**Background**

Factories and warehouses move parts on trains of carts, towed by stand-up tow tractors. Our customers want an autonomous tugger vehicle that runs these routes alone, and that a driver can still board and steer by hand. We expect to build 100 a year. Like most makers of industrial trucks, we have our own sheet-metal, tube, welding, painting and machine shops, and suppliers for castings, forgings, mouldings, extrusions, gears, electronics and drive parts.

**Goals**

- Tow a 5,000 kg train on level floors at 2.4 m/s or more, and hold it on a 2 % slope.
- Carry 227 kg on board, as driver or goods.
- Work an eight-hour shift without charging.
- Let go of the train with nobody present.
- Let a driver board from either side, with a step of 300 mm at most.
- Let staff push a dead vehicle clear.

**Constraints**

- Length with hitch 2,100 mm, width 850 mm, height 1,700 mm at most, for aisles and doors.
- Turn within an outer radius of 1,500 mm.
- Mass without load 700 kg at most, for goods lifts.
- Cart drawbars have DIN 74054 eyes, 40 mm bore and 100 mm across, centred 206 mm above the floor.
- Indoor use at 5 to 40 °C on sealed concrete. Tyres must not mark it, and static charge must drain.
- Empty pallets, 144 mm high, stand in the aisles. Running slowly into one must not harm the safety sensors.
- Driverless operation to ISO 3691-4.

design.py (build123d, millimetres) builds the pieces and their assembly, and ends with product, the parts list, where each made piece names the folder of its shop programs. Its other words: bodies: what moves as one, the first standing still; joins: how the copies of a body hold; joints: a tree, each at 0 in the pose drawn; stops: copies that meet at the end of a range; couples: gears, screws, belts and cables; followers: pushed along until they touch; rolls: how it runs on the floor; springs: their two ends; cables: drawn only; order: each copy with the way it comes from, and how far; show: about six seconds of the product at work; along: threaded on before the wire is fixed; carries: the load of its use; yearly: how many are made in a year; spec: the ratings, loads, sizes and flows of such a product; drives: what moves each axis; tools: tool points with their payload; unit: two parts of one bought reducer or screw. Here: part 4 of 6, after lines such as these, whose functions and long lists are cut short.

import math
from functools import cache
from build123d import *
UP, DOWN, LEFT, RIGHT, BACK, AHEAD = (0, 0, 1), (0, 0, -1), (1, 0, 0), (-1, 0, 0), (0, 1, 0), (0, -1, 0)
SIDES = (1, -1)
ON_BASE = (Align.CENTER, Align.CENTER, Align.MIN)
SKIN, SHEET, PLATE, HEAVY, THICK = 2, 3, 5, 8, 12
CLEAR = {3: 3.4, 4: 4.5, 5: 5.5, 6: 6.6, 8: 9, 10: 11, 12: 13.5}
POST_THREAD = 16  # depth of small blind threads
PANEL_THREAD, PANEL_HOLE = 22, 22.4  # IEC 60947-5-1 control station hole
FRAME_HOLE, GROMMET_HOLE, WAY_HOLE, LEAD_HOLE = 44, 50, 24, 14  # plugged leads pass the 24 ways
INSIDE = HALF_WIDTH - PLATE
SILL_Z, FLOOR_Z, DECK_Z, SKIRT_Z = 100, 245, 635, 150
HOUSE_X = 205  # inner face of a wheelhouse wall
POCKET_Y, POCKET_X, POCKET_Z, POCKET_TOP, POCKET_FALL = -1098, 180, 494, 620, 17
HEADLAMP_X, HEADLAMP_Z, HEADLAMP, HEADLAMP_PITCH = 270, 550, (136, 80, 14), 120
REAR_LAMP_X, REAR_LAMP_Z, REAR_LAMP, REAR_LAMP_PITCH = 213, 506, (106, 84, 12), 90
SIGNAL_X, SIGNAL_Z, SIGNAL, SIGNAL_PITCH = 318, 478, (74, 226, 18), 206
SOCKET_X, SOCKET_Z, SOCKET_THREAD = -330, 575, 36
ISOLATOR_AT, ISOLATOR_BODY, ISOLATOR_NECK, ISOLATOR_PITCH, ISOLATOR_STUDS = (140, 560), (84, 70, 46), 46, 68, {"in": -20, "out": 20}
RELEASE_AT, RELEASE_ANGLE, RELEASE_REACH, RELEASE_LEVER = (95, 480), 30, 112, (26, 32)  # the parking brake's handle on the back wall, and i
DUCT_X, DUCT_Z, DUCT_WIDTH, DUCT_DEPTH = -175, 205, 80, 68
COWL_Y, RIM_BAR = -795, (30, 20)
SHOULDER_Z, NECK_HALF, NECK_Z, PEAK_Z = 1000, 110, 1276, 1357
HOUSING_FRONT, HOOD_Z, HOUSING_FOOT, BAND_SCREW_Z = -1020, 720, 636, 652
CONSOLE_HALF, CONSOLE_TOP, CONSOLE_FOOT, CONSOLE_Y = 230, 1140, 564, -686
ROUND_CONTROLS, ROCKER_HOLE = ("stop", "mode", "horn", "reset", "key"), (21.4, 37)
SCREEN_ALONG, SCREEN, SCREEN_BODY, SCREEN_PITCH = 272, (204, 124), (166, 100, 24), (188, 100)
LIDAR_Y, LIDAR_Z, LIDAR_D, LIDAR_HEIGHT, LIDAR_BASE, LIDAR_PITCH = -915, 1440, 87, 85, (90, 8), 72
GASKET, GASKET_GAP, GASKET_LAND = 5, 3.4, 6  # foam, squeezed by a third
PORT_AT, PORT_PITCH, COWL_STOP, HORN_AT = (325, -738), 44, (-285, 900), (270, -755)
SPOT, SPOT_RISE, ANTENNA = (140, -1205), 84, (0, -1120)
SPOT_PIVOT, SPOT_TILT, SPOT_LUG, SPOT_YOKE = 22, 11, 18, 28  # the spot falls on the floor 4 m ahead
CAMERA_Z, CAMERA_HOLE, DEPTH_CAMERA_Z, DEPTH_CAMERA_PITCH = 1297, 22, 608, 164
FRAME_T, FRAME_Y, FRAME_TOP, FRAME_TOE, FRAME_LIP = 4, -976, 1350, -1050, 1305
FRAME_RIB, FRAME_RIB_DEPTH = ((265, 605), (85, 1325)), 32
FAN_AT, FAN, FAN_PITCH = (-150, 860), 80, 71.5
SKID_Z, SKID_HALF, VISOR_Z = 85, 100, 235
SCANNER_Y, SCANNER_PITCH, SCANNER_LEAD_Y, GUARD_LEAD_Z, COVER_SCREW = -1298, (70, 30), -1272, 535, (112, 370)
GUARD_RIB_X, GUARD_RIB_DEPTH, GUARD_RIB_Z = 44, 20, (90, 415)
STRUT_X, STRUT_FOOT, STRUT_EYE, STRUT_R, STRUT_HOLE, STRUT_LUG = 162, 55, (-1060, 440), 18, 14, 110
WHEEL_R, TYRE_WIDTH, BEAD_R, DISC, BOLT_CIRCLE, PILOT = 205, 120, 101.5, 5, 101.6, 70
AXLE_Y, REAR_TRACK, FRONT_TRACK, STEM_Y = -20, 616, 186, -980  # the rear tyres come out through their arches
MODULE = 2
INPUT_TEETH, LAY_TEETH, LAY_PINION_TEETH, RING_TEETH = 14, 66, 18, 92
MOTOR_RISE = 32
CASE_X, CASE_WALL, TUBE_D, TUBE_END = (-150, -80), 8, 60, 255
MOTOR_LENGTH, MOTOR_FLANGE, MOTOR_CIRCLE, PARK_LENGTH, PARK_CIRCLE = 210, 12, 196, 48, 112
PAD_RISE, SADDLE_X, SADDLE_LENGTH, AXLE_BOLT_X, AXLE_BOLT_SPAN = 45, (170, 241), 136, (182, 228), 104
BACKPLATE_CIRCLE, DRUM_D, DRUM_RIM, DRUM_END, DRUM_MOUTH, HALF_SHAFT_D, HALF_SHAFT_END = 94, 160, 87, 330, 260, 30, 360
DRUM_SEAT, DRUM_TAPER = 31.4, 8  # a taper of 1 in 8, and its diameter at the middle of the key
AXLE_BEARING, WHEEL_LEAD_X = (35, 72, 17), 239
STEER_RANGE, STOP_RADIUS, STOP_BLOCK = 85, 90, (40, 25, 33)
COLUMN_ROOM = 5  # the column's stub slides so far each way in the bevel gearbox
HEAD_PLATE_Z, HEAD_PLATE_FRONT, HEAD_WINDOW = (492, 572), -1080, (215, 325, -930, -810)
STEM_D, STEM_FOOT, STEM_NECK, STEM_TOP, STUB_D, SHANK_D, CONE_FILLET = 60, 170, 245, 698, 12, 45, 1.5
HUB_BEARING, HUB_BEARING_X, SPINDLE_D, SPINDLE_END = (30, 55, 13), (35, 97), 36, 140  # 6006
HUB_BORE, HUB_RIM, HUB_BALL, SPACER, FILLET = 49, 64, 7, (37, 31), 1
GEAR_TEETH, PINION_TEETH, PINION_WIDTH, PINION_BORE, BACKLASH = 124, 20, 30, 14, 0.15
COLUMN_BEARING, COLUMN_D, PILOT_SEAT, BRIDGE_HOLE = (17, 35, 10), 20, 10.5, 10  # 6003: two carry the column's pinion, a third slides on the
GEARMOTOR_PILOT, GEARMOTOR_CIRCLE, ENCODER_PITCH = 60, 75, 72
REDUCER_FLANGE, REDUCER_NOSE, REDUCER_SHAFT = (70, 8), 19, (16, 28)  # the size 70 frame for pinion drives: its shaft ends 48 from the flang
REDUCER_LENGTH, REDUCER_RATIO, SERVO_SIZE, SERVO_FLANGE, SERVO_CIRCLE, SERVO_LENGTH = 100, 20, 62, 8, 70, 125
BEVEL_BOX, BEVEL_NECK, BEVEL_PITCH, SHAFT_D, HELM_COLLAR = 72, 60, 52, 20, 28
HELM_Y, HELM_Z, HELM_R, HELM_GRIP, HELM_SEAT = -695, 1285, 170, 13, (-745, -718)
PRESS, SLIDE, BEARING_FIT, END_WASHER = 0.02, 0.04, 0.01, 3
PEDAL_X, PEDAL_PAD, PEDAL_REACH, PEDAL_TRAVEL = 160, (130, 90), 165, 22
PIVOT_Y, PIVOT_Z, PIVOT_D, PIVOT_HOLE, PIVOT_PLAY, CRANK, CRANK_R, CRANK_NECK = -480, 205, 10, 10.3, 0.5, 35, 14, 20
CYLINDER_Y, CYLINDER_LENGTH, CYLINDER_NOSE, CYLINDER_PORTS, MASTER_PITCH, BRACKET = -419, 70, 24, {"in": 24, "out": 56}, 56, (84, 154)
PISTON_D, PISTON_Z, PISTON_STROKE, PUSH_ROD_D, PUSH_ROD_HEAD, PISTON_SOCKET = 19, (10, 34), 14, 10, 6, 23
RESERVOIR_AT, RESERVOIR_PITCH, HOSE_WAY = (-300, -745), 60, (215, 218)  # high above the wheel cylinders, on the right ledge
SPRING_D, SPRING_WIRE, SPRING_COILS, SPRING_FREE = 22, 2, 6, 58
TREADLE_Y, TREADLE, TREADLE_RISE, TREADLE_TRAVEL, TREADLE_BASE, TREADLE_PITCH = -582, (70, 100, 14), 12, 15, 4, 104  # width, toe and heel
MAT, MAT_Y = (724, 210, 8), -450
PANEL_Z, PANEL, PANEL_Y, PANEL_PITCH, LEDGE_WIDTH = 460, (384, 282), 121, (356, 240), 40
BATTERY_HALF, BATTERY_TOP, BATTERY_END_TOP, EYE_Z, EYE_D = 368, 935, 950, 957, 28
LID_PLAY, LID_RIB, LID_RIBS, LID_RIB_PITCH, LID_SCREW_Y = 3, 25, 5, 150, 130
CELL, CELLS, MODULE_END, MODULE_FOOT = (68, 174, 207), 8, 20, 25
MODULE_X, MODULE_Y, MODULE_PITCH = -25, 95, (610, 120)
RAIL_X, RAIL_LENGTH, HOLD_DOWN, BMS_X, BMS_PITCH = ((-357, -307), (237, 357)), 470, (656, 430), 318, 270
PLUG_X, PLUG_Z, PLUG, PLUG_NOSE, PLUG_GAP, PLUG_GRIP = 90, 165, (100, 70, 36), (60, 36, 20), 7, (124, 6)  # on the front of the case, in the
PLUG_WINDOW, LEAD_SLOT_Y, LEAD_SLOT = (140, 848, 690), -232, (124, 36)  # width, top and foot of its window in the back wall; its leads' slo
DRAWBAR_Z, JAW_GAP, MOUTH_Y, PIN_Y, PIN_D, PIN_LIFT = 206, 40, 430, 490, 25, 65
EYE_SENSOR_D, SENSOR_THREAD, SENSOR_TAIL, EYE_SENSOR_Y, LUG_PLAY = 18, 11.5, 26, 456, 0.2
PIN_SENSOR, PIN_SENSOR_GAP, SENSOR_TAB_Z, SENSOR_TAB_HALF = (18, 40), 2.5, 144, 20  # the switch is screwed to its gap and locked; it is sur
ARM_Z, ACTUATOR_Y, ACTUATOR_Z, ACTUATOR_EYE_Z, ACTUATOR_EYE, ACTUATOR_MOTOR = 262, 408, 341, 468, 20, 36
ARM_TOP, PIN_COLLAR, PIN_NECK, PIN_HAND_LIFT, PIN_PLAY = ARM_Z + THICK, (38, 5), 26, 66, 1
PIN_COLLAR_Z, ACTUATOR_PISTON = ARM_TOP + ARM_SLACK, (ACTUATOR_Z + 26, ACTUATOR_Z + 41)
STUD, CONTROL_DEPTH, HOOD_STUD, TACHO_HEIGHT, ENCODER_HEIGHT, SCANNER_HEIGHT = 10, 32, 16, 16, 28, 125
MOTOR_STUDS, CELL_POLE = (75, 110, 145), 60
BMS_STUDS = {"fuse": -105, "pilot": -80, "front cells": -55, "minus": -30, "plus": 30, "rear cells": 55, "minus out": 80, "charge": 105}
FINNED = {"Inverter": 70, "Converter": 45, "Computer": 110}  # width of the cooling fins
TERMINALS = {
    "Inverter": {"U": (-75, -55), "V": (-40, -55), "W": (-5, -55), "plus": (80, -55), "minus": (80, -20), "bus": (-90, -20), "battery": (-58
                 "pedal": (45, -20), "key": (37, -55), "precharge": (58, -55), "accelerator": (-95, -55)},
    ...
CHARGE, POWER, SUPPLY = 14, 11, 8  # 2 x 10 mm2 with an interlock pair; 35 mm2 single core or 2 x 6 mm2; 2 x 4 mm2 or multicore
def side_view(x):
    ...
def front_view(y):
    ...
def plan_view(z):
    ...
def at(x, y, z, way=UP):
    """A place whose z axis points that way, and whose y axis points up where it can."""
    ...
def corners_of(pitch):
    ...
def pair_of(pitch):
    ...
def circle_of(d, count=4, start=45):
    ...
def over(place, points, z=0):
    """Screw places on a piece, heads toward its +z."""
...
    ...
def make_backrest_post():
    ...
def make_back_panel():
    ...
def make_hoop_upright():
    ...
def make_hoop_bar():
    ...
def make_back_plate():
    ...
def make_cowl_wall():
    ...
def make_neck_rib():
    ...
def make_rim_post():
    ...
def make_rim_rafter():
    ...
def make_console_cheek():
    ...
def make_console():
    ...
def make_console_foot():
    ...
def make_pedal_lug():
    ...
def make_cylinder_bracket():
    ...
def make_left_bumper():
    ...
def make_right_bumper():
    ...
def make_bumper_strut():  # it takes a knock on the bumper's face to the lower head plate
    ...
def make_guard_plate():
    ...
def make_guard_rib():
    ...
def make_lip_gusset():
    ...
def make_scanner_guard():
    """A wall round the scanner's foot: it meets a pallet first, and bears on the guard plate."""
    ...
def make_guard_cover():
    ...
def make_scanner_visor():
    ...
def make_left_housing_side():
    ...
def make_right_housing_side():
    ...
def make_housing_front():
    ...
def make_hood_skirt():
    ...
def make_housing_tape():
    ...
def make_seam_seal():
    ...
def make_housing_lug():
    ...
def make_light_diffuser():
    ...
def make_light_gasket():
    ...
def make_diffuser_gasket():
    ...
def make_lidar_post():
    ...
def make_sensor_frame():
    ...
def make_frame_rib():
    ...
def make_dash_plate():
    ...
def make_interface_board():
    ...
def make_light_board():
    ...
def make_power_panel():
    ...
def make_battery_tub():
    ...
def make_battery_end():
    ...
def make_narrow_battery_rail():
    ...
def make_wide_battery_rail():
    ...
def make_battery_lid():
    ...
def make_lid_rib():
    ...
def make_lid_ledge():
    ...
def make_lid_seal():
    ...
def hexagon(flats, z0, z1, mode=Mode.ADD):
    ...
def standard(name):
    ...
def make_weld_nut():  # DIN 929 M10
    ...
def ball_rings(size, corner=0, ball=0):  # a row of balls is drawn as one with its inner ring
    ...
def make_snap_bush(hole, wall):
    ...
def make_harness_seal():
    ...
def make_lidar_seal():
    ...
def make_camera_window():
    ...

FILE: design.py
def make_slot_grommet():
    with BuildPart() as grommet:
        for inset, z0, z1, mode in ((-3, -2, 0, Mode.ADD), (0, 0, PLATE, Mode.ADD), (-3, PLATE, PLATE + 2, Mode.ADD), (2, -2, PLATE + 2, Mode.SUBTRACT)):
            with BuildSketch(plan_view(z0)):
                SlotOverall(*(size - 2 * inset for size in LEAD_SLOT))
            extrude(amount=z1 - z0, mode=mode)
    return grommet.part


# ---------------------------------------------------------------- bought running gear
def make_tyre():
    half, ribs = TYRE_WIDTH / 2, []
    for z in (-24, -8, 8, 24):
        ribs += [(WHEEL_R, z - 2), (WHEEL_R - 4, z - 1.5), (WHEEL_R - 4, z + 1.5), (WHEEL_R, z + 2)]
    with BuildPart() as tyre:
        with BuildSketch(Plane.XZ):
            Outline((BEAD_R, -47), (116, -47), (135, -half, 30), (WHEEL_R, -half, 33), *ribs, (WHEEL_R, half, 33), (135, half, 30), (116, 47), (BEAD_R, 47))
        revolve(axis=Axis.Z)
    return tyre.part


def make_rim():
    side = [(BEAD_R - 8, 14), (BEAD_R, 24), (BEAD_R, 47), (115, 47), (117, 52), (113, 51), (BEAD_R - 3, 50), (BEAD_R - 3, 25), (BEAD_R - 11, 15), (BEAD_R - 11, DISC / 2), (PILOT / 2, DISC / 2)]
    with BuildPart() as rim:
        with BuildSketch(Plane.XZ):
            Outline(*side, *((r, -z) for r, z in reversed(side)))
        revolve(axis=Axis.Z)
        bore(CLEAR[12], -DISC, DISC, circle_of(BOLT_CIRCLE))
    return rim.part


def make_transaxle_case():
    x0, x1 = CASE_X
    middle, bearing = Location((MOTOR_AT[0] / 2, MOTOR_AT[1] / 2), 180 - MOTOR_RISE), TUBE_END - AXLE_BEARING[2]
    with BuildPart() as case:
        with BuildSketch(plan_view(x0)):
            with Locations(middle):
                SlotCenterToCenter(MOTOR_REACH, 216)
        extrude(amount=x1 - x0)
        fillet(case.faces().sort_by(Axis.Z)[0].edges(), 12)
        boss(TUBE_D, -TUBE_END, TUBE_END)
        boss(88, x0 - 14, x1 + 40)
        for s in SIDES:
            boss(84, *sorted((s * (bearing - 4), s * TUBE_END)))
            boss(110, *sorted((s * (TUBE_END - THICK), s * TUBE_END)))
            block(-22, 22, 0, PAD_RISE, s * SADDLE_X[0], s * SADDLE_X[1])
            block(-SADDLE_LENGTH / 2, SADDLE_LENGTH / 2, PAD_RISE - THICK, PAD_RISE, s * SADDLE_X[0], s * SADDLE_X[1])
        with Locations(at(100, 0, (x0 + x1) / 2, LEFT), at(MOTOR_AT[0], MOTOR_AT[1] + 100, (x0 + x1) / 2, BACK), at(-70, -80, (x0 + x1) / 2, AHEAD)):
            Cylinder(10, 34)  # fill plug, breather, drain plug
        with BuildSketch(plan_view(x0 + CASE_WALL)):
            with Locations(middle):
                SlotCenterToCenter(MOTOR_REACH, 190)
        extrude(amount=x1 - x0 - 2 * CASE_WALL, mode=Mode.SUBTRACT)
        bore(44, -TUBE_END, TUBE_END)
        holes(seen_from(REAR_ENDS[0], AXLE_BOLTS), CLEAR[10])
        bore(20.1, x0 + 3, x1 - 3, [LAY_AT, MOTOR_AT])
        bore(30.1, x1 - CASE_WALL, x1, [MOTOR_AT])
        for s in SIDES:
            bore(AXLE_BEARING[1] - PRESS, *sorted((s * bearing, s * TUBE_END)))
            bore(8, *sorted((s * (TUBE_END - THICK), s * TUBE_END)), circle_of(BACKPLATE_CIRCLE))
            holes([at(-40, 0, s * WHEEL_LEAD_X, RIGHT)], 6, 10)
        bore(8, x1 - 14, x1, [(MOTOR_AT[0] + x, MOTOR_AT[1] + y) for x, y in circle_of(MOTOR_CIRCLE, start=30)])
    return case.part


def pitch_disc(teeth):
    return MODULE * teeth - 0.2  # the teeth of the bought transaxle are left off


def make_differential():
    x0, x1 = CASE_X
    with BuildPart() as carrier:
        boss(84, x0 + CASE_WALL + 0.1, x1 - CASE_WALL - 0.1)
        boss(pitch_disc(RING_TEETH), x0 + 10, x0 + 30)
        bore(HALF_SHAFT_D + 0.1, x0, x1)
        bore(60.2, (x0 + x1) / 2 - 15.1, (x0 + x1) / 2 + 15.1)
    return carrier.part


def make_lay_shaft():
    x0, x1 = CASE_X
    with BuildPart() as shaft:
        boss(20, x0 + 3.1, x1 - 3.1)
        boss(pitch_disc(LAY_PINION_TEETH), x0 + CASE_WALL + 0.1, x1 - CASE_WALL - 0.1)
        boss(pitch_disc(LAY_TEETH), x1 - 32, x1 - 12)
    return shaft.part


def make_input_pinion():
    with BuildPart() as pinion:
        boss(20, CASE_X[0] - CASE_X[1] + 3.1, -32)
        boss(pitch_disc(INPUT_TEETH), -32, -11)
        boss(30, -11, -0.1)
        hexagon(17.05, -24, 0, Mode.SUBTRACT)  # the spline
    return pinion.part


def half_shaft(start):
    bearing = TUBE_END - AXLE_BEARING[2]
    with BuildPart() as shaft:
        with BuildSketch(Plane.XZ):
            Outline(*stepped(start + 0.2, (60, start + 15), (HALF_SHAFT_D, bearing - 8), (42, bearing), (AXLE_BEARING[0] + BEARING_FIT, DRUM_SHOULDER - 5))[:-2],
                    drum_seat(DRUM_SHOULDER - 4), drum_seat(DRUM_END - 2), (10, DRUM_END - 2), *stepped(0, (20, HALF_SHAFT_END))[-3:])
        revolve(axis=Axis.Z)
        key_seat("drum", DRUM_SEAT, DRUM_KEY_Z)
    return shaft.part


def make_left_half_shaft():
    return half_shaft(sum(CASE_X) / 2)


def make_right_half_shaft():
    return half_shaft(-sum(CASE_X) / 2)


def make_drum_brake():
    face, lining = TUBE_END + SHEET, DRUM_D - 0.8
    with BuildPart() as brake:
        boss(lining, face + 2, DRUM_SHOULDER - 3)
        bore(lining - 12, face, face + 12)
        bore(lining - 12, face + 16, DRUM_SHOULDER)
        bore(lining - 40, face, DRUM_SHOULDER)
        block(-16, 16, -lining, lining, face, DRUM_SHOULDER, Mode.SUBTRACT)  # two shoes
        boss(DRUM_D + 16, TUBE_END, face)
        block(-24, 24, 54, 72, face, face + 22)  # wheel cylinder
        block(-20, 20, -72, -58, face, face + 18)  # anchor
        bore(62, TUBE_END, face)
        bore(CLEAR[8], TUBE_END, face, circle_of(BACKPLATE_CIRCLE))
    return brake.part


def make_motor_stator():
    with BuildPart() as stator:
        boss(MOTOR_CIRCLE + 20, 0, MOTOR_FLANGE)
        with BuildSketch(Plane.XZ):
            Outline((0, MOTOR_FLANGE), (80, MOTOR_FLANGE), *(c for z in range(30, 190, 20) for c in ((80, z), (87, z), (87, z + 10), (80, z + 10))), (80, MOTOR_LENGTH, 6), (0, MOTOR_LENGTH))
        revolve(axis=Axis.Z)
        block(-25, 25, 70, 100, 55, 165)  # terminal block
        with Locations(*(at(0, 100, z, BACK) for z in MOTOR_STUDS)):
            Cylinder(7, 20)
        bore(96, 35, MOTOR_LENGTH - 35)
        bore(25.1, 0, MOTOR_LENGTH)
        bore(CLEAR[8], 0, MOTOR_FLANGE, circle_of(MOTOR_CIRCLE, start=30))
        bore(6, MOTOR_LENGTH - 14, MOTOR_LENGTH, circle_of(PARK_CIRCLE, 3, 90))
    return stator.part


def make_motor_rotor():
    with BuildPart() as rotor:
        hexagon(17, -22, 0)
        boss(25, 0, MOTOR_LENGTH)
        boss(95.2, 35.1, MOTOR_LENGTH - 35.1)
        hexagon(17, MOTOR_LENGTH, MOTOR_LENGTH + 24)
        boss(STUB_D - PRESS, MOTOR_LENGTH + 24, MOTOR_LENGTH + PARK_LENGTH + TACHO_HEIGHT)
    return rotor.part


def make_parking_brake():
    with BuildPart() as brake:
        boss(PARK_CIRCLE + 18, 0, 10)
        boss(PARK_CIRCLE - 14, 10, PARK_LENGTH)
        with Locations(Rot(0, 0, RELEASE_ANGLE)):
            block(45, RELEASE_REACH + 10, -8, 8, *RELEASE_LEVER)  # release lever
            block(60, RELEASE_REACH + 10, -8, 8, 0, 6)  # stop of the release cable's sheath
        bore(84.4, 5, 15)
        bore(32.2, 0, PARK_LENGTH)
        bore(CLEAR[6], 0, 10, circle_of(PARK_CIRCLE, 3, 90))
        bore(4, PARK_LENGTH - 13, PARK_LENGTH, pair_of(ENCODER_PITCH))
    return brake.part

def make_parking_brake_disc():
    with BuildPart() as disc:
        boss(32, 1, 22)
        boss(84, 5.2, 14.8)
        hexagon(17.05, 0, 24, Mode.SUBTRACT)
    return disc.part


def make_encoder(height):
    with BuildPart() as encoder:
        block(-ENCODER_PITCH / 2 - 6, ENCODER_PITCH / 2 + 6, -8, 8, 0, 2)
        boss(58, 0, height)
        bore(44.4, 5, 9)
        bore(20.1, 0, height)
        bore(CLEAR[4], 0, 2, pair_of(ENCODER_PITCH))
    return encoder.part


def make_encoder_rotor(height):
    with BuildPart() as rotor:
        boss(20, 1, height + 2)
        boss(44, 5.1, 8.9)
        bore(STUB_D - PRESS, 0, height + 2)
    return rotor.part


def make_steering_reducer():
    with BuildPart() as case:
        boss(GEARMOTOR_PILOT - SLIDE, -REDUCER_NOSE, 0)  # it holds the output shaft's taper roller bearings
        with BuildSketch():
            RectangleRounded(REDUCER_FLANGE[0], REDUCER_FLANGE[0], 8, rotation=45)
        extrude(amount=REDUCER_FLANGE[1])
        boss(SERVO_SIZE, 0, REDUCER_LENGTH)
        with BuildSketch(plan_view(REDUCER_LENGTH)):
            RectangleRounded(SERVO_SIZE, SERVO_SIZE, 6)
        extrude(amount=-20)
        bore(30.1, -REDUCER_NOSE, 16)
        bore(44.2, 16, REDUCER_LENGTH - 24)
        bore(24.1, 16, REDUCER_LENGTH)
        bore(50 + SLIDE, REDUCER_LENGTH - 4, REDUCER_LENGTH)
        bore(CLEAR[5], 0, REDUCER_FLANGE[1], circle_of(GEARMOTOR_CIRCLE, start=0))
        bore(4, REDUCER_LENGTH - 12, REDUCER_LENGTH, circle_of(SERVO_CIRCLE))
    return case.part


def make_reducer_input():
    with BuildPart() as sun:
        boss(44, 36.1 - REDUCER_LENGTH, -24.1)  # the planet stages
        boss(24, -24.1, -5)
        hexagon(12.05, -28, 0, Mode.SUBTRACT)  # the keyed shaft end
    return sun.part


def make_servo_stator():
    with BuildPart() as stator:
        boss(50, -3, 0)
        with BuildSketch():
            RectangleRounded(SERVO_SIZE, SERVO_SIZE, 6)
        extrude(amount=SERVO_FLANGE)
        boss(SERVO_SIZE - 2, SERVO_FLANGE, SERVO_LENGTH - 25)
        boss(SERVO_SIZE - 6, SERVO_LENGTH - 25, SERVO_LENGTH)  # encoder cap
        bore(15.1, -3, SERVO_LENGTH - 10)
        bore(35, 20, 80)
        bore(CLEAR[4], 0, SERVO_FLANGE, circle_of(SERVO_CIRCLE))
    return stator.part


def make_servo_rotor():
    with BuildPart() as rotor:
        hexagon(12, -27, -3)
        boss(15, -3, SERVO_LENGTH - 11)
        boss(34, 20.1, 79.9)
    return rotor.part


def make_reducer_shaft():
    d, foot = REDUCER_SHAFT[0], PINION_TOP - REDUCER_SHAFT[1]
    with BuildPart() as shaft:
        with BuildSketch(Plane.XZ):
            Outline(*stepped(foot, (d - PRESS, PINION_TOP), (30, BRIDGE_TOP + 16.1), (44, BRIDGE_TOP + 35.9)))
        revolve(axis=Axis.Z)
        key_seat("small", d, COLUMN_KEY_Z[0])
        bore(5, foot, foot + POST_THREAD)
    return shaft.part


def make_bevel_gearbox():
    with BuildPart() as case:
        Box(BEVEL_BOX, BEVEL_BOX, BEVEL_BOX)
        with Locations(at(0, 0, 0, AHEAD)):
            Cylinder(25, BEVEL_NECK, align=ON_BASE)
            Cylinder(12.05, BEVEL_NECK, align=ON_BASE, mode=Mode.SUBTRACT)
        Box(56, 56, 56, mode=Mode.SUBTRACT)
        for x, y in corners_of((BEVEL_PITCH, BEVEL_PITCH)):
            boss(12, 20, BEVEL_BOX / 2, [(x, y)])
        bore(30.1, -BEVEL_BOX, BEVEL_BOX)
        bore(6, BEVEL_BOX / 2 - 14, BEVEL_BOX / 2, corners_of((BEVEL_PITCH, BEVEL_PITCH)))
    return case.part


def make_bevel_input():  # its gear lies ahead of the column, so that the wheel steers the way it is turned
    with BuildPart() as sleeve:
        with BuildSketch(Plane.XZ):
            Outline((0, -BEVEL_BOX / 2 - 2), (15, -BEVEL_BOX / 2 - 2), (15, -27.9), (22, -27.9), (22, -22.3), (15.7, -16), (15, -16), (15, 25), (17, 25), (17, 27.9), (15, 27.9), (15, BEVEL_BOX / 2 - 0.5), (0, BEVEL_BOX / 2 - 0.5))
        revolve(axis=Axis.Z)
        keyed_bore("wheel", SHAFT_D, -BEVEL_BOX, BEVEL_BOX)
        ease(SHAFT_D, BEVEL_BOX / 2 - 0.5, DOWN, FILLET)
    return sleeve.part


def make_bevel_output():
    with BuildPart() as sleeve:
        with BuildSketch(Plane.XZ):
            Outline((0, COLUMN_NECK), (12, COLUMN_NECK), *((r, HELM_Z - z) for r, z in ((12, 27.9), (22, 27.9), (22, 22.3), (15.7, 16), (0, 16))))
        revolve(axis=Axis.Z)
        keyed_bore("small", PINION_BORE, COLUMN_NECK, COLUMN_TOP + COLUMN_ROOM)
    return sleeve.part


def make_steering_wheel():
    rim, (seat, nut) = HELM_Y - STEM_Y - MESH, HELM_SEAT_Z
    with BuildPart() as wheel:
        with BuildSketch(Plane.XZ):
            Outline((0, seat - 8), (26, seat - 8), (44, nut), (44, rim + 8, 6), (0, rim + 8))
        revolve(axis=Axis.Z)
        with BuildSketch(plan_view(rim - 6)):
            for angle in (15, 165, 270):
                with Locations(Location((0, 0), angle)):
                    Outline((30, -29), (HELM_R, -14), (HELM_R, 14), (30, 29))
                    Outline((62, -13, 4), (HELM_R - 28, -5, 3), (HELM_R - 28, 5, 3), (62, 13, 4), mode=Mode.SUBTRACT)
        extrude(amount=12)
        with Locations((0, 0, rim)):
            Torus(HELM_R, HELM_GRIP)
        bore(HELM_COLLAR + 1, seat - 8, seat)
        keyed_bore("wheel", SHAFT_D, seat, nut)
        ease(SHAFT_D, seat, UP, FILLET)
        bore(56, nut, rim + 8)
    return wheel.part


def make_wheel_cap():
    rim = HELM_Y - STEM_Y - MESH
    with BuildPart() as cap:
        with BuildSketch(Plane.XZ):
            Outline((25, rim), (28.02, rim), (28.02, rim + 8), (32, rim + 8), (32, rim + 14, 5), (0, rim + 14), (0, rim + 11), (25, rim + 11))
        revolve(axis=Axis.Z)
    return cap.part


def make_master_cylinder():
    with BuildPart() as cylinder:
        with BuildSketch():
            SlotOverall(MASTER_PITCH + 20, 30)
        extrude(amount=12)
        boss(30, 12, CYLINDER_LENGTH)
        boss(CYLINDER_NOSE, -HEAVY, 0)
        boss(SPRING_D - 2 * SPRING_WIRE - 1, -HEAVY - 6, -HEAVY)
        with Locations(*(at(0, 0, z, BACK) for z in CYLINDER_PORTS.values())):
            Cylinder(8, 16, align=ON_BASE)
        with Locations(at(0, 0, CYLINDER_PORTS["out"], LEFT)):
            Cylinder(10, 45, align=ON_BASE)  # pressure switch
        bore(PUSH_ROD_D + 0.3, -2 * HEAVY, PISTON_Z[0])
        bore(PISTON_D + 0.1, PISTON_Z[0], PISTON_Z[1] + PISTON_STROKE)
        bore(6, 0, 12, pair_of(MASTER_PITCH))
    return cylinder.part


def make_brake_piston():  # its own spring, inside the cylinder, holds it on its back stop
    with BuildPart() as piston:
        boss(PISTON_D, *PISTON_Z)
        bore(PUSH_ROD_D + 0.5, PISTON_Z[0], PISTON_SOCKET)
    return piston.part


def make_reservoir():
    with BuildPart() as reservoir:
        with BuildSketch():
            SlotOverall(RESERVOIR_PITCH + 16, 24)
        extrude(amount=4)
        boss(40, 0, 56)
        boss(44, 56, 72)  # screw cap
        with Locations((0, 0, 64)):
            with PolarLocations(22.5, 12):
                Cylinder(2, 16, mode=Mode.SUBTRACT)
        boss(10, -20, 0)
        bore(CLEAR[4], 0, 4, pair_of(RESERVOIR_PITCH))
    return reservoir.part


def make_accelerator():  # its return springs and sensors lie in the cheeks
    width, toe, heel = TREADLE
    with BuildPart() as base:
        with BuildSketch():
            Panel(-TREADLE_PITCH / 2 - 8, TREADLE_PITCH / 2 + 8, -toe - 6, heel + 6, 8)
        extrude(amount=TREADLE_BASE)
        for s in SIDES:
            block(s * (width / 2 + 0.3), s * (TREADLE_PITCH / 2 + 4), -2 * heel, heel, TREADLE_BASE, TREADLE_BASE + TREADLE_RISE + 10)
        holes([at(0, 0, TREADLE_BASE + TREADLE_RISE, LEFT)], 8.1, width / 2 + 12)
        bore(CLEAR[6], 0, TREADLE_BASE, TREADLE_HOLES)
    return base.part


def make_accelerator_treadle():  # drawn pressed; released, its heel meets the base
    (width, toe, heel), tilt = TREADLE, math.radians(TREADLE_TRAVEL)
    with BuildPart() as treadle:
        with BuildSketch(side_view(0)):
            Outline((-toe, -TREADLE_RISE), (20 - toe, -TREADLE_RISE), (heel, (heel * math.sin(tilt) - TREADLE_RISE) / math.cos(tilt)), (heel, 8, 4), (-toe, 8, 4))
        extrude(amount=width / 2, both=True)
        with Locations(at(0, 0, 0, LEFT)):
            Cylinder(4, width + 23)
        with Locations((0, -toe / 2, 8)):
            with GridLocations(0, 14, 1, 6):
                Box(width, 5, 3, mode=Mode.SUBTRACT)
    return treadle.part


def make_hitch_actuator():
    top = ACTUATOR_EYE_Z - 16
    with BuildPart() as actuator:
        with BuildSketch(plan_view(ACTUATOR_Z)):
            RectangleRounded(40, 40, 8)
        extrude(amount=top - ACTUATOR_Z)
        boss(ACTUATOR_MOTOR, ACTUATOR_Z + 25, top, [(0, -ACTUATOR_MOTOR)])
        block(-ACTUATOR_EYE / 2, ACTUATOR_EYE / 2, -12, 12, top, ACTUATOR_EYE_Z + 12)
        bore(20.1, ACTUATOR_Z, ACTUATOR_PISTON[0])
        bore(28.1, ACTUATOR_PISTON[0], ACTUATOR_PISTON[1] + PIN_LIFT)
        holes([at(0, 0, ACTUATOR_EYE_Z, LEFT)], 8.2)
    return actuator.part


def make_actuator_rod():
    with BuildPart() as rod:
        boss(10, ARM_Z - 15, ARM_TOP)
        boss(20, ARM_TOP, ACTUATOR_PISTON[0])
        boss(28, *ACTUATOR_PISTON)
    return rod.part


# ---------------------------------------------------------------- bought electrical parts
def make_lamp(size, pitch, seat=LAMP_SEAT):
    with BuildPart() as lamp:
        with BuildSketch():
            RectangleRounded(*size[:2], min(10, size[1] / 4))
        extrude(amount=size[2])
        chamfer(lamp.faces().sort_by(Axis.Z)[-1].edges(), 1.5)
        bore(CLEAR[4], 0, seat, pair_of(pitch))
        bore(8.5, seat, size[2], pair_of(pitch))
    return lamp.part


def make_unit(name):
    _, (length, width, height), points = UNITS[name]
    with BuildPart() as unit:
        with BuildSketch():
            RectangleRounded(length, width, 4)
        extrude(amount=height)
        if name in FINNED:
            with Locations((0, width / 2 - FINNED[name] / 2, height)):
                with GridLocations(12, 0, int(length // 12) - 1, 1):
                    Box(7, FINNED[name], 24, mode=Mode.SUBTRACT)
        boss(14, height, height + STUD, TERMINALS[name].values())
        bore(5, 0, 11, points)
    return unit.part


def make_battery_socket():
    with BuildPart() as socket:
        add(make_unit("Battery socket"))
        with BuildSketch():
            RectangleRounded(*PLUG_NOSE[:2], 6)
        extrude(amount=-SHEET - PLUG_NOSE[2])
    return socket.part


def make_battery_plug():  # it is pulled off by the rim of its cap, from the driver's well
    length, width, depth = PLUG
    with BuildPart() as plug:
        with BuildSketch():
            RectangleRounded(length, width, 4)
        extrude(amount=depth)
        with BuildSketch(plan_view(depth)):
            RectangleRounded(PLUG_GRIP[0], width, 10)
        extrude(amount=-PLUG_GRIP[1])
        with BuildSketch():
            RectangleRounded(PLUG_NOSE[0] - PRESS, PLUG_NOSE[1] - PRESS, 6)
        extrude(amount=PLUG_NOSE[2] - PLUG_GAP, mode=Mode.SUBTRACT)
    return plug.part


def make_control(kind):
    heads = {"stop": [(15, 0), (15, 8), (10, 8), (10, 18), (20, 18), (20, 30, 9), (0, 30)], "button": [(15, 0), (15, 8, 2), (11, 8), (11, 11, 2), (0, 11)],
             "knob": [(15, 0), (15, 9, 2), (0, 9)], "key": [(15, 0), (15, 9, 2), (0, 9)], "pull": [(15, 0), (15, 5, 2), (5, 5), (5, 28), (0, 28)]}
    with BuildPart() as control:
        with BuildSketch(Plane.XZ):
            Outline((0, -CONTROL_DEPTH), (10, -CONTROL_DEPTH), (10, -14), (PANEL_THREAD / 2, -14), (PANEL_THREAD / 2, 0), *heads[kind])
        revolve(axis=Axis.Z)
        if kind == "knob":
            block(-3.5, 3.5, -13, 13, 9, 22)
        if kind == "key":
            block(-1.2, 1.2, -10, 10, 9, 28)
        if kind == "pull":
            with Locations(at(0, 0, 28, LEFT)):
                Cylinder(7, 70)
    return control.part


def make_panel_nut(d, flats):
    with BuildPart() as nut:
        hexagon(flats, 0, 5)
        bore(d, 0, 5)
    return nut.part


def make_charging_socket():  # under its cap lie two 50 A contacts and two for the interlock
    with BuildPart() as socket:
        with BuildSketch(Plane.XZ):
            Outline((0, -CONTROL_DEPTH), (17, -CONTROL_DEPTH), (17, -16), (SOCKET_THREAD / 2, -16), (SOCKET_THREAD / 2, 0), (25, 0), (25, 4), (22, 4), (22, 14, 3), (0, 14))
        revolve(axis=Axis.Z)
    return socket.part


def make_isolator():
    length, width, depth = ISOLATOR_BODY
    with BuildPart() as switch:
        with BuildSketch(plan_view(-PLATE)):
            RectangleRounded(length, width, 6)
        extrude(amount=-depth)
        boss(ISOLATOR_NECK, -PLATE, 4)
        block(-6, 6, -20, 20, 4, 24)
        boss(18, -PLATE - depth - STUD, -PLATE - depth, [(x, 0) for x in ISOLATOR_STUDS.values()])
        bore(6, -PLATE - 14, -PLATE, pair_of(ISOLATOR_PITCH))
    return switch.part


def make_proximity_switch():
    with BuildPart() as switch:
        boss(EYE_SENSOR_D, -SENSOR_TAIL, SENSOR_THREAD)
        hexagon(24, -4, 0)
    return switch.part


def make_pin_sensor():
    with BuildPart() as switch:
        boss(PIN_SENSOR[0], -PIN_SENSOR[1], 0)
    return switch.part


def make_rocker_switch():
    half = ROCKER_HOLE[1] / 2
    with BuildPart() as switch:
        with BuildSketch(side_view(0)):
            Outline(*both([(half - 2, -CONTROL_DEPTH), (half - 0.1, -12), (half + 0.5, -SHEET), (half - 0.1, -SHEET), (half - 0.1, 0)]))
        extrude(amount=ROCKER_HOLE[0] / 2 - 0.1, both=True)
        with BuildSketch(side_view(0)):
            Outline((-26, 0), (26, 0), (26, 3), (22, 3), (21, 13), (0, 8), (-21, 8), (-22, 3), (-26, 3))
        extrude(amount=13, both=True)
    return switch.part


def make_touchscreen():
    with BuildPart() as screen:
        with BuildSketch():
            RectangleRounded(*SCREEN, 6)
        extrude(amount=4)
        with BuildSketch():
            RectangleRounded(*SCREEN_BODY[:2], 3)
        extrude(amount=-SCREEN_BODY[2])
        block(-77, 77, -44, 44, 3.4, 4, Mode.SUBTRACT)
        bore(CLEAR[4], 0, 4, corners_of(SCREEN_PITCH))
    return screen.part


def make_lidar():
    r, base = LIDAR_D / 2, LIDAR_BASE[1]
    with BuildPart() as lidar:
        with BuildSketch():
            RectangleRounded(LIDAR_BASE[0], LIDAR_BASE[0], 9)
        extrude(amount=base)
        with BuildSketch(Plane.XZ):
            Outline((0, base), (r, base), (r, 36), (r - 2.5, 36), (r - 2.5, 64), (r, 64), (r, LIDAR_HEIGHT, 4), (0, LIDAR_HEIGHT))
        revolve(axis=Axis.Z)
        with Locations(at(0, r - 4, 22, BACK)):
            Cylinder(8, 18, align=ON_BASE)
        bore(CLEAR[5], 0, base, LIDAR_POSTS)
    return lidar.part


def make_safety_scanner():
    with BuildPart() as scanner:
        with BuildSketch():
            Outline((50, 40, 6), (-50, 40, 6), (-50, -40, 36), (50, -40, 36))
        extrude(amount=65)
        with BuildSketch(Plane.XZ):
            Outline((0, 65), (30, 65), (38, 115), (40, 115), (40, SCANNER_HEIGHT, 4), (0, SCANNER_HEIGHT))
        revolve(axis=Axis.Z)
        bore(5, 0, 11, corners_of(SCANNER_PITCH))
    return scanner.part


def make_spot_lamp():
    """Drawn about the bolt that clamps it in its yoke."""
    rise = SPOT_RISE - SPOT_PIVOT
    with BuildPart() as lamp:
        with BuildSketch(front_view(31)):
            with Locations((0, rise)):
                Ellipse(60, 39)
        extrude(amount=68)
        with BuildSketch(front_view(-35)):
            with Locations((0, rise)):
                Ellipse(54, 33)
        extrude(amount=2, mode=Mode.SUBTRACT)
        with BuildSketch(side_view(0)):
            Outline((-12, -12, 11), (12, -12, 11), (12, rise - 30), (-12, rise - 30))
            Circle(4.2, mode=Mode.SUBTRACT)
        extrude(amount=SPOT_LUG / 2, both=True)
    return lamp.part


def make_spot_yoke():
    with BuildPart() as yoke:
        with BuildSketch(side_view(0)):
            Outline((-14, 0), (14, 0), (14, SPOT_PIVOT + 12, 12), (-14, SPOT_PIVOT + 12, 12))
            with Locations((0, SPOT_PIVOT)):
                Circle(4.2, mode=Mode.SUBTRACT)
        extrude(amount=SPOT_YOKE / 2, both=True)
        block(-SPOT_LUG / 2, SPOT_LUG / 2, -14, 14, 5, SPOT_RISE, Mode.SUBTRACT)
        boss(12, -HOOD_STUD, 0)
    return yoke.part


def make_antenna():
    with BuildPart() as antenna:
        with BuildSketch(Plane.XZ):
            Outline((0, -HOOD_STUD), (6, -HOOD_STUD), (6, 0), (40, 0), (36, 16, 8), (0, 16))
        revolve(axis=Axis.Z)
    return antenna.part


def make_horn():
    with BuildPart() as horn:
        with BuildSketch(Plane.XZ):
            Outline((0, -HEAVY), (4, -HEAVY), (4, 0), (20, 0), (20, 16), (38, 20), (38, 30, 3), (0, 30))
        revolve(axis=Axis.Z)
    return horn.part


def make_fan():
    with BuildPart() as fan:
        with BuildSketch():
            RectangleRounded(FAN, FAN, 4)
            Circle(FAN / 2 - 2, mode=Mode.SUBTRACT)
            Circle(16)
            with PolarLocations(FAN / 4 + 7, 7):
                Rectangle(FAN / 2 - 15, 5)  # the blades
        extrude(amount=25)
        bore(CLEAR[4], 0, 25, corners_of((FAN_PITCH, FAN_PITCH)))
    return fan.part


def make_floor_mat():
    with BuildPart() as mat:
        with BuildSketch():
            RectangleRounded(*MAT[:2], 10)
        extrude(amount=MAT[2])
        with Locations((0, 0, MAT[2])):
            with GridLocations(0, 20, 1, 9):
                Box(MAT[0] - 40, 6, 3, mode=Mode.SUBTRACT)
    return mat.part


def make_battery_module():  # its plus pole lies at +x
    thick, wide, high = CELL
    half = CELLS * thick / 2
    with BuildPart() as module:
        block(-half - MODULE_END, half + MODULE_END, 2 - wide / 2, wide / 2 - 2, 0, high - 6)
        block(-half - MODULE_END - MODULE_FOOT, half + MODULE_END + MODULE_FOOT, 2 - wide / 2, wide / 2 - 2, 0, 8)
        with GridLocations(thick, 0, CELLS, 1):
            Box(thick - 2, wide, high, align=ON_BASE)
        with Locations(*((thick * (k + 1) - half, CELL_POLE * (-1) ** k, high) for k in range(CELLS - 1))):
            Box(thick + 24, 26, 4, align=ON_BASE)  # busbars
        boss(20, high, high + STUD, [(s * (half - thick / 2), -CELL_POLE) for s in SIDES])
        block(-10, 10, -10, 10, high - 6, high + STUD + SUPPLY)  # socket of the cell taps and thermistors
        bore(CLEAR[8], 0, 8, corners_of(MODULE_PITCH))
    return module.part


def make_battery_manager():
    with BuildPart() as manager:
        block(-BMS_PITCH / 2 - 12, BMS_PITCH / 2 + 12, -22, 22, 0, 8)
        block(15 - BMS_PITCH / 2, BMS_PITCH / 2 - 15, -22, 22, 8, CELL[2])
        boss(14, CELL[2], CELL[2] + STUD, [(x, 0) for x in BMS_STUDS.values()])
        bore(CLEAR[8], 0, 8, pair_of(BMS_PITCH))
    return manager.part


# ---------------------------------------------------------------- assembly
HARDWARE = {
    "Band screw, thread lock": ("ISO7380 M6x16", BAND_SCREWS),
    "Band washer": ("ISO7089 M6", BAND_WASHERS),
    "Clip screw, thread lock": ("ISO7380 M5x8", CLIP_SCREWS),
    "Cover screw, thread lock": ("ISO7380 M5x8", [BOND_SCREW, *COVER_SCREWS]),
    "Cover nut": ("CLINCH M5", COVER_NUTS),
    "Static cord screw, thread lock": ("ISO7380 M6x10", [STATIC_SCREW]),
    "Isolator screw, thread lock": ("ISO7380 M6x16", ISOLATOR_SCREWS),
    "Reservoir screw": ("ISO4762 M4x10", RESERVOIR_SCREWS),
    "Accelerator screw, thread lock": ("ISO7380 M6x10", TREADLE_SCREWS),
    "Pad screw, thread lock": ("ISO7380 M6x16", PAD_SCREWS),
    "Band nut": ("CLINCH M6", BAND_NUTS),
    "Bumper screw, thread lock": ("ISO7380 M8x16", BUMPER_SCREWS),
    "Guard bolt, thread lock": ("ISO7380 M8x16", GUARD_BOLTS),
    "Guard screw, thread lock": ("ISO7380 M6x16", GUARD_SCREWS),
    "Guard nut": ("CLINCH M6", GUARD_NUTS),
    "Scanner screw, thread lock": ("ISO4762 M5x16", SCANNER_SCREWS),
    "Aiming screw, thread lock": ("ISO4026 M6x8", AIM_SCREWS),
    "Scanner guard screw, thread lock": ("ISO7380 M8x12", SKID_SCREWS),
    "Strut washer": ("ISO7089 M10", STRUT_WASHERS),
    "Strut bolt, thread lock": ("ISO4762 M10x25", STRUT_BOLTS),
    "Seam screw, thread lock": ("ISO7380 M6x20", SEAM_SCREWS),
    "Seam nut": ("CLINCH M6", SEAM_NUTS),
    "Spot bolt": ("ISO4762 M8x40", [SPOT_BOLT]),
    "Spot bolt nut": ("ISO10511 M8", [SPOT_NUT]),
    "Push rod screw": ("ISO4017 M8x16", [MASTER * at(0, 0, TAPPET_Z, DOWN)]),
    "Push rod lock nut": ("ISO4035 M8", [MASTER * at(0, 0, PUSH_ROD_FACE, DOWN)]),
    "Column housing screw, thread lock": ("ISO4762 M4x20", COLUMN_SCREWS),
    "Gear guard screw, thread lock": ("ISO4762 M5x12", GEAR_GUARD_FIXINGS),
    "Headlamp screw": ("ISO4762 M4x12", HEADLAMP_SCREWS),
    "Headlamp nut": ("CLINCH M4", HEADLAMP_NUTS),
    "Rear lamp screw": ("ISO4762 M4x12", REAR_LAMP_SCREWS),
    "Depth camera screw": ("ISO4762 M4x12", DEPTH_CAMERA_SCREWS),
    "Port screw": ("ISO4762 M4x12", PORT_SCREWS),
    "Dash screw, thread lock": ("ISO7380 M5x10", DASH_SCREWS),
    "Dash nut": ("CLINCH M5", DASH_NUTS),
    "Screen screw": ("ISO7380 M4x10", SCREEN_SCREWS),
    "Screen nut": ("CLINCH M4", SCREEN_NUTS),
    "Fan screw": ("ISO4762 M4x30", FAN_SCREWS),
    "Frame bolt, thread lock": ("ISO4762 M8x12", FRAME_BOLTS),
    "Frame screw, thread lock": ("ISO7380 M6x16", FRAME_SCREWS),
    "Frame nut": ("CLINCH M6", FRAME_NUTS),
    "Frame unit screw, thread lock": ("ISO4762 M5x12", FRAME_UNIT_SCREWS),
    "Panel unit screw, thread lock": ("ISO4762 M5x12", PANEL_UNIT_SCREWS),
    "Panel screw, thread lock": ("ISO7380 M6x16", PANEL_SCREWS),
    "Board screw": ("ISO4762 M3x8", BOARD_SCREWS),
    "Standoff": ("STANDOFF M3x10", STANDOFFS),
    "Post screw, thread lock": ("ISO4762 M5x12", POST_SCREWS),
    "Lidar screw, thread lock": ("ISO4762 M5x20", LIDAR_SCREWS),
    "Hood nut, thread lock": ("ISO4032 M12", HOOD_NUTS),
    "Cylinder screw, thread lock": ("ISO4762 M6x20", MASTER_SCREWS),
    "Wheel bolt, thread lock": ("ISO4017 M12x25", WHEEL_BOLTS),
    "Axle washer": ("ISO7089 M20", AXLE_WASHERS),
    "Axle nut": ("ISO10511 M20x1.5", AXLE_NUTS),
    "Backplate screw, thread lock": ("ISO4762 M8x16", BACKPLATE_SCREWS),
    "Motor screw, thread lock": ("ISO4762 M8x20", MOTOR_SCREWS),
    "Parking brake screw, thread lock": ("ISO4762 M6x20", PARK_SCREWS),
    "Motor encoder screw, thread lock": ("ISO4762 M4x12", TACHO_SCREWS),
    "Axle bolt, thread lock": ("ISO4762 M10x25", AXLE_BOLTS),
    "Axle set screw, thread lock": ("ISO4026 M10x16", [STEM * at(0, 0, WHEEL_R - SPINDLE_D / 2 - 16, DOWN)]),
    "Bridge bolt, thread lock": ("ISO4762 M8x100", BRIDGE_BOLTS),
    "Bridge washer": ("ISO7089 M8", BRIDGE_WASHERS),
    "Reducer screw, thread lock": ("ISO4762 M5x20", GEARMOTOR_SCREWS),
    "Steering motor screw, thread lock": ("ISO4762 M4x16", SERVO_SCREWS),
    "Steering encoder screw, thread lock": ("ISO4762 M4x12", ENCODER_SCREWS),
    "Pinion screw, thread lock": ("ISO4762 M5x16", PINION_SCREWS),
    "Gearbox screw, thread lock": ("ISO7380 M6x16", BEVEL_SCREWS),
    "Wheel shaft nut": ("ISO10511 M12", HELM_NUTS),
    "Hitch bolt, thread lock": ("ISO4762 M12x20", HITCH_BOLTS),
    "Hitch lid screw, thread lock": ("ISO7380 M5x12", HITCH_LID_SCREWS),
    "Actuator bolt": ("ISO4762 M8x50", [EYE_BOLT]),
    "Actuator bolt nut": ("ISO10511 M8", [EYE_NUT]),
    "Lift arm nut": ("ISO10511 M10", [at(0, ACTUATOR_Y, ARM_Z, DOWN)]),
    "Module screw, thread lock": ("ISO4762 M8x16", MODULE_SCREWS),
    "Battery bolt, thread lock": ("ISO4762 M10x30", BATTERY_BOLTS),
    "Battery lid screw, thread lock": ("ISO7380 M6x16", LID_SCREWS),
    "Battery unit screw, thread lock": ("ISO4762 M5x10", BATTERY_UNIT_SCREWS),
}


def hardware(name):
    size, places = HARDWARE[name]
    return copies(standard(size), places)


def copies(piece, places):
    return [place * piece for place in places]


def each_side(inner, thickness):
    """The two places of a flat plate that stands on each side, with its inner face at that x."""
    return Pos(inner, 0, 0), Pos(-inner - thickness, 0, 0)


if __name__ == "__main__":
    here, half_turn = Location(), Rot(0, 0, 180)
    rib_run = Vector(FRAME_RIB[1]) - Vector(FRAME_RIB[0])
    hub_inner, hub_outer = ball_rings(HUB_BEARING, FILLET, HUB_BALL)
    column_inner, column_outer = ball_rings(COLUMN_BEARING)
    axle_inner, axle_outer = ball_rings(AXLE_BEARING)
    hub_seats = [end * Pos(0, 0, x) for end in FRONT_ENDS for x in HUB_BEARING_X]
    axle_seats = [end * Pos(0, 0, TUBE_END - AXLE_BEARING[2]) for end in REAR_ENDS]
    bridge_seats = [COLUMN * Pos(0, 0, COLUMN_HOUSING_Z[1] - COLUMN_BEARING[2]), STEM * Pos(0, 0, BRIDGE_TOP - PILOT_SEAT), COLUMN * Pos(0, 0, COLUMN_HOUSING_Z[0])]
    small_keys = [*(key_at(COLUMN, "small", PINION_BORE, z) for z in COLUMN_KEY_Z), key_at(MOTOR_PINION, "small", REDUCER_SHAFT[0], COLUMN_KEY_Z[0])]

    assembly = Compound(children=[
        here * make_floor(),  # Floor-1
        *copies(make_side_plate(), each_side(INSIDE, PLATE)),  # Side plate
        here * make_bulkhead(),  # Bulkhead-1
        here * make_back_wall(),  # Back wall-1
        Pos(DUCT_X, 0, 0) * make_cable_duct(),  # Cable duct-1

        *copies(make_pedal_lug(), [Pos(PEDAL_X + s * ((THICK + PLATE) / 2 + PIVOT_PLAY), PIVOT_Y, PIVOT_Z) for s in SIDES]),  # Pedal lug
        Pos(PEDAL_X, 0, 0) * make_cylinder_bracket(),  # Cylinder bracket-1
        *copies(make_wheelhouse_wall(), each_side(HOUSE_X, PLATE)),  # Wheelhouse wall
        *copies(make_axle_saddle(), [Pos(0, AXLE_Y, SADDLE_Z + THICK / 2) * turn for turn in (here, Rot(0, 180, 0))]),  # Axle saddle
        *copies(make_panel_ledge(), [Pos(0, PANEL_Y, PANEL_Z - HEAVY) * turn for turn in (here, half_turn)]),  # Panel ledge
        here * make_rear_plate(),  # Rear plate-1
        here * make_deck(),  # Deck-1
        *copies(make_weld_nut(), DECK_NUTS),  # Deck weld nut
        here * make_lower_head_plate(),  # Lower head plate-1
        here * make_upper_head_plate(),  # Upper head plate-1
        STEM * make_head_tube(),  # Head tube-1
        *copies(make_steering_stop(), [Pos(s * STOP_RADIUS, STOP_BLOCK_Y + STOP_BLOCK[1] / 2, HEAD_TOP_FACE + STOP_BLOCK[2] / 2) for s in SIDES]),  # Steering stop
        *copies(make_strut_lug(), each_side(STRUT_X - THICK, THICK)),  # Strut lug
        here * make_nose_band(),  # Nose band-1
        here * make_left_lamp_pocket(),  # Left lamp pocket-1
        here * make_right_lamp_pocket(),  # Right lamp pocket-1
        *copies(make_lamp_pocket_roof(), [Pos(0, 0, POCKET_TOP + SHEET / 2) * turn for turn in (here, Rot(0, 180, 0))]),  # Lamp pocket roof
        *copies(make_backrest_post(), each_side(INSIDE, PLATE)),  # Backrest post
        BACKREST * make_back_panel(),  # Back panel-1
        *copies(make_hoop_upright(), [BACKREST * member(HOOP_FOOT, HOOP_CORNER, HOOP_Y, s) for s in SIDES]),  # Hoop upright
        BACKREST * member(HOOP_CORNER, both([HOOP_CORNER])[1], HOOP_Y) * make_hoop_bar(),  # Hoop bar-1
        BACKREST * make_back_plate(),  # Back plate-1
        here * make_cowl_wall(),  # Cowl wall-1
        *copies(make_neck_rib(), each_side(COWL_LINE[-1][0] - PLATE, PLATE)),  # Neck rib
        *copies(make_rim_post(), [member(RIM_FOOT, RIM_KNEE, (COWL_Y + RIM_Y) / 2, s) for s in SIDES]),  # Rim post
        *copies(make_rim_rafter(), [member(RIM_KNEE, RIM_END, (COWL_Y + RIM_Y) / 2, s) for s in SIDES]),  # Rim rafter
        *copies(make_console_cheek(), each_side(CONSOLE_HALF - SHEET, SHEET)),  # Console cheek
        here * make_console(),  # Console-1
        here * make_console_foot(),  # Console foot-1

        here * make_left_bumper(),  # Left bumper-1
        here * make_right_bumper(),  # Right bumper-1
        *copies(make_bumper_strut(), each_side(STRUT_X, HEAVY)),  # Bumper strut
        here * make_guard_plate(),  # Guard plate-1
        *copies(make_guard_rib(), each_side(GUARD_RIB_X, HEAVY)),  # Guard rib
        *copies(make_lip_gusset(), each_side(SKID_HALF - PLATE - HEAVY, HEAVY)),  # Lip gusset
        here * make_scanner_guard(),  # Scanner guard-1
        here * make_guard_cover(),  # Guard cover-1
        here * make_scanner_visor(),  # Scanner visor-1
        SCANNER * make_safety_scanner(),  # Safety scanner-1
        DEPTH_CAMERA * make_lamp((DEPTH_CAMERA_PITCH + 16, 22, 14), DEPTH_CAMERA_PITCH, LAMP_SEAT + 2),  # Depth camera-1
        *copies(make_lamp(HEADLAMP, HEADLAMP_PITCH), HEADLAMPS),  # Headlamp
        *copies(make_lamp(REAR_LAMP, REAR_LAMP_PITCH), REAR_LAMPS),  # Rear lamp
        *copies(make_lamp((SIGNAL[1], SIGNAL[0], SIGNAL[2]), SIGNAL_PITCH), SIGNAL_LAMPS),  # Signal lamp
        SERVICE_PORT * make_lamp((PORT_PITCH + 18, 42, 40), PORT_PITCH),  # Service port-1
        at(*HORN_AT, HEAD_PLATE_Z[0], DOWN) * make_horn(),  # Horn-1
        FAN_PLACE * make_fan(),  # Fan-1
        Pos(0, MAT_Y, FLOOR_Z) * make_floor_mat(),  # Presence mat-1
        *copies(make_snap_bush(GROMMET_HOLE, PLATE), WALL_BUSHES),  # Wall grommet
        HEAD_BUSHES[0] * make_snap_bush(GROMMET_HOLE, HEAVY),  # Head plate grommet-1
        HEAD_BUSHES[1] * make_harness_seal(),  # Harness grommet-1
        *copies(make_snap_bush(WAY_HOLE, PLATE), WAY_BUSHES),  # Way grommet
        LIDAR_BUSH * make_lidar_seal(),  # Lidar grommet-1
        HOSE_BUSH * make_snap_bush(LEAD_HOLE, PLATE),  # Lead grommet-1
        SCANNER_BUSH * make_snap_bush(WAY_HOLE, HEAVY),  # Scanner grommet-1
        *copies(make_snap_bush(LEAD_HOLE, HEAVY), HEAD_LEAD_BUSHES),  # Bay grommet
        *copies(make_snap_bush(FRAME_HOLE, FRAME_T), FRAME_BUSHES),  # Frame grommet

        DASH_FACE * make_dash_plate(),  # Dash plate-1
        *copies(make_control("stop"), STOP_BUTTONS),  # Emergency stop button
        CONTROLS["mode"] * make_control("knob"),  # Mode switch-1
        CONTROLS["horn"] * make_control("button"),  # Horn button-1
        CONTROLS["reset"] * make_control("button"),  # Reset button-1
        CONTROLS["key"] * make_control("key"),  # Key switch-1
        *copies(make_rocker_switch(), [CONTROLS["direction"], CONTROLS["lights"]]),  # Rocker switch
        CHARGE_SOCKET * make_charging_socket(),  # Charging socket-1
        *copies(make_panel_nut(SOCKET_THREAD, 42), under(CHARGE_SOCKET, [(0, 0)], PLATE)),  # Socket nut
        ISOLATOR * make_isolator(),  # Battery isolator-1
        RELEASE * make_control("pull"),  # Brake release handle-1
        *copies(make_panel_nut(PANEL_THREAD, 27), PANEL_NUTS),  # Panel nut

        here * make_left_housing_side(),  # Left housing side-1
        here * make_right_housing_side(),  # Right housing side-1
        here * make_housing_front(),  # Housing front-1
        here * make_hood_skirt(),  # Hood skirt-1
        here * make_housing_tape(),  # Housing tape-1
        here * make_seam_seal(),  # Seam seal-1
        *copies(make_housing_lug(), HOUSING_LUGS),  # Housing lug
        at(0, HOUSING_FRONT + SKIN, CAMERA_Z, BACK) * make_camera_window(),  # Camera window-1
        *copies(make_touchscreen(), SCREENS),  # Touchscreen
        HOOD_FITTINGS[0] * make_spot_yoke(),  # Spot yoke-1
        SPOT_HINGE * Rot(SPOT_TILT, 0, 0) * make_spot_lamp(),  # Blue spot lamp-1
        HOOD_FITTINGS[1] * make_antenna(),  # Antenna-1
        LIGHT * make_light_board(),  # Light board-1
        LIDAR * Pos(0, 0, PEAK_Z - (GASKET - GASKET_GAP) / 2) * make_diffuser_gasket(),  # Diffuser gasket-1
        LIDAR * Pos(0, 0, PEAK_Z + GASKET_GAP) * make_light_diffuser(),  # Light diffuser-1
        LIDAR * Pos(0, 0, LIDAR_Z - (GASKET + GASKET_GAP) / 2) * make_light_gasket(),  # Light gasket-1
        LIDAR * Pos(0, 0, LIDAR_Z) * make_lidar(),  # Lidar-1
        *copies(make_lidar_post(), over(LIDAR, LIDAR_POSTS, FRAME_TOP)),  # Lidar post
        here * make_sensor_frame(),  # Sensor frame-1
        *copies(make_frame_rib(), [Plane((s * FRAME_RIB[0][0], FRAME_Y, FRAME_RIB[0][1]), x_dir=(s * rib_run.X, 0, rib_run.Y), z_dir=AHEAD).location for s in SIDES]),  # Frame rib
        INTERFACE * make_interface_board(),  # Interface board-1
        UNITS["Computer"][0] * make_unit("Computer"),  # Computer-1
        UNITS["Steering drive"][0] * make_unit("Steering drive"),  # Steering drive-1
        UNITS["Safety controller"][0] * make_unit("Safety controller"),  # Safety controller-1
        UNITS["Supply block"][0] * make_unit("Supply block"),  # Supply block-1
        UNITS["Ethernet switch"][0] * make_unit("Ethernet switch"),  # Ethernet switch-1
        UNITS["Inertial unit"][0] * make_unit("Inertial unit"),  # Inertial unit-1
        UNITS["Spot socket"][0] * make_unit("Spot socket"),  # Spot socket-1
        UNITS["Antenna socket"][0] * make_unit("Antenna socket"),  # Antenna socket-1
        UNITS["Camera"][0] * make_unit("Camera"),  # Camera-1

        here * make_power_panel(),  # Power panel-1
        UNITS["Inverter"][0] * make_unit("Inverter"),  # Inverter-1
        UNITS["Contactor"][0] * make_unit("Contactor"),  # Contactor-1
        UNITS["Fuse block"][0] * make_unit("Fuse block"),  # Fuse block-1
        UNITS["Hitch relay"][0] * make_unit("Hitch relay"),  # Hitch relay-1
        UNITS["Converter"][0] * make_unit("Converter"),  # Converter-1

        BATTERY * make_battery_tub(),  # Battery tub-1
        *copies(make_battery_end(), [BATTERY * side for side in each_side(BATTERY_HALF - PLATE, PLATE)]),  # Battery end
        BATTERY * make_narrow_battery_rail(),  # Narrow battery rail-1
        BATTERY * make_wide_battery_rail(),  # Wide battery rail-1
        BATTERY * make_battery_lid(),  # Battery lid-1
        *copies(make_lid_rib(), over(BATTERY, [((k - LID_RIBS // 2) * LID_RIB_PITCH, 0) for k in range(LID_RIBS)], LID_UNDER)),  # Lid rib
        *copies(make_lid_ledge(), LEDGES),  # Lid ledge
        *copies(make_lid_seal(), LEDGES),  # Lid seal
        *copies(make_battery_module(), MODULES),  # Battery module
        BMS * make_battery_manager(),  # Battery manager-1
        UNITS["Main fuse"][0] * make_unit("Main fuse"),  # Main fuse-1
        UNITS["Battery socket"][0] * make_battery_socket(),  # Battery socket-1
        BATTERY_PLUG * make_battery_plug(),  # Battery plug-1
        Pos(PLUG_X, LEAD_SLOT_Y, DECK_Z - PLATE) * make_slot_grommet(),  # Battery grommet-1

        REAR_ENDS[0] * make_transaxle_case(),  # Transaxle case-1
        REAR_ENDS[0] * make_differential(),  # Differential-1
        LAY * make_lay_shaft(),  # Lay shaft-1
        MOTOR * make_input_pinion(),  # Input pinion-1
        REAR_ENDS[0] * make_left_half_shaft(),  # Left half shaft-1
        REAR_ENDS[1] * make_right_half_shaft(),  # Right half shaft-1
        *copies(axle_inner, axle_seats),  # Encoder bearing inner ring
        *copies(axle_outer, axle_seats),  # Encoder bearing outer ring
        *copies(make_drum_brake(), REAR_ENDS),  # Drum brake
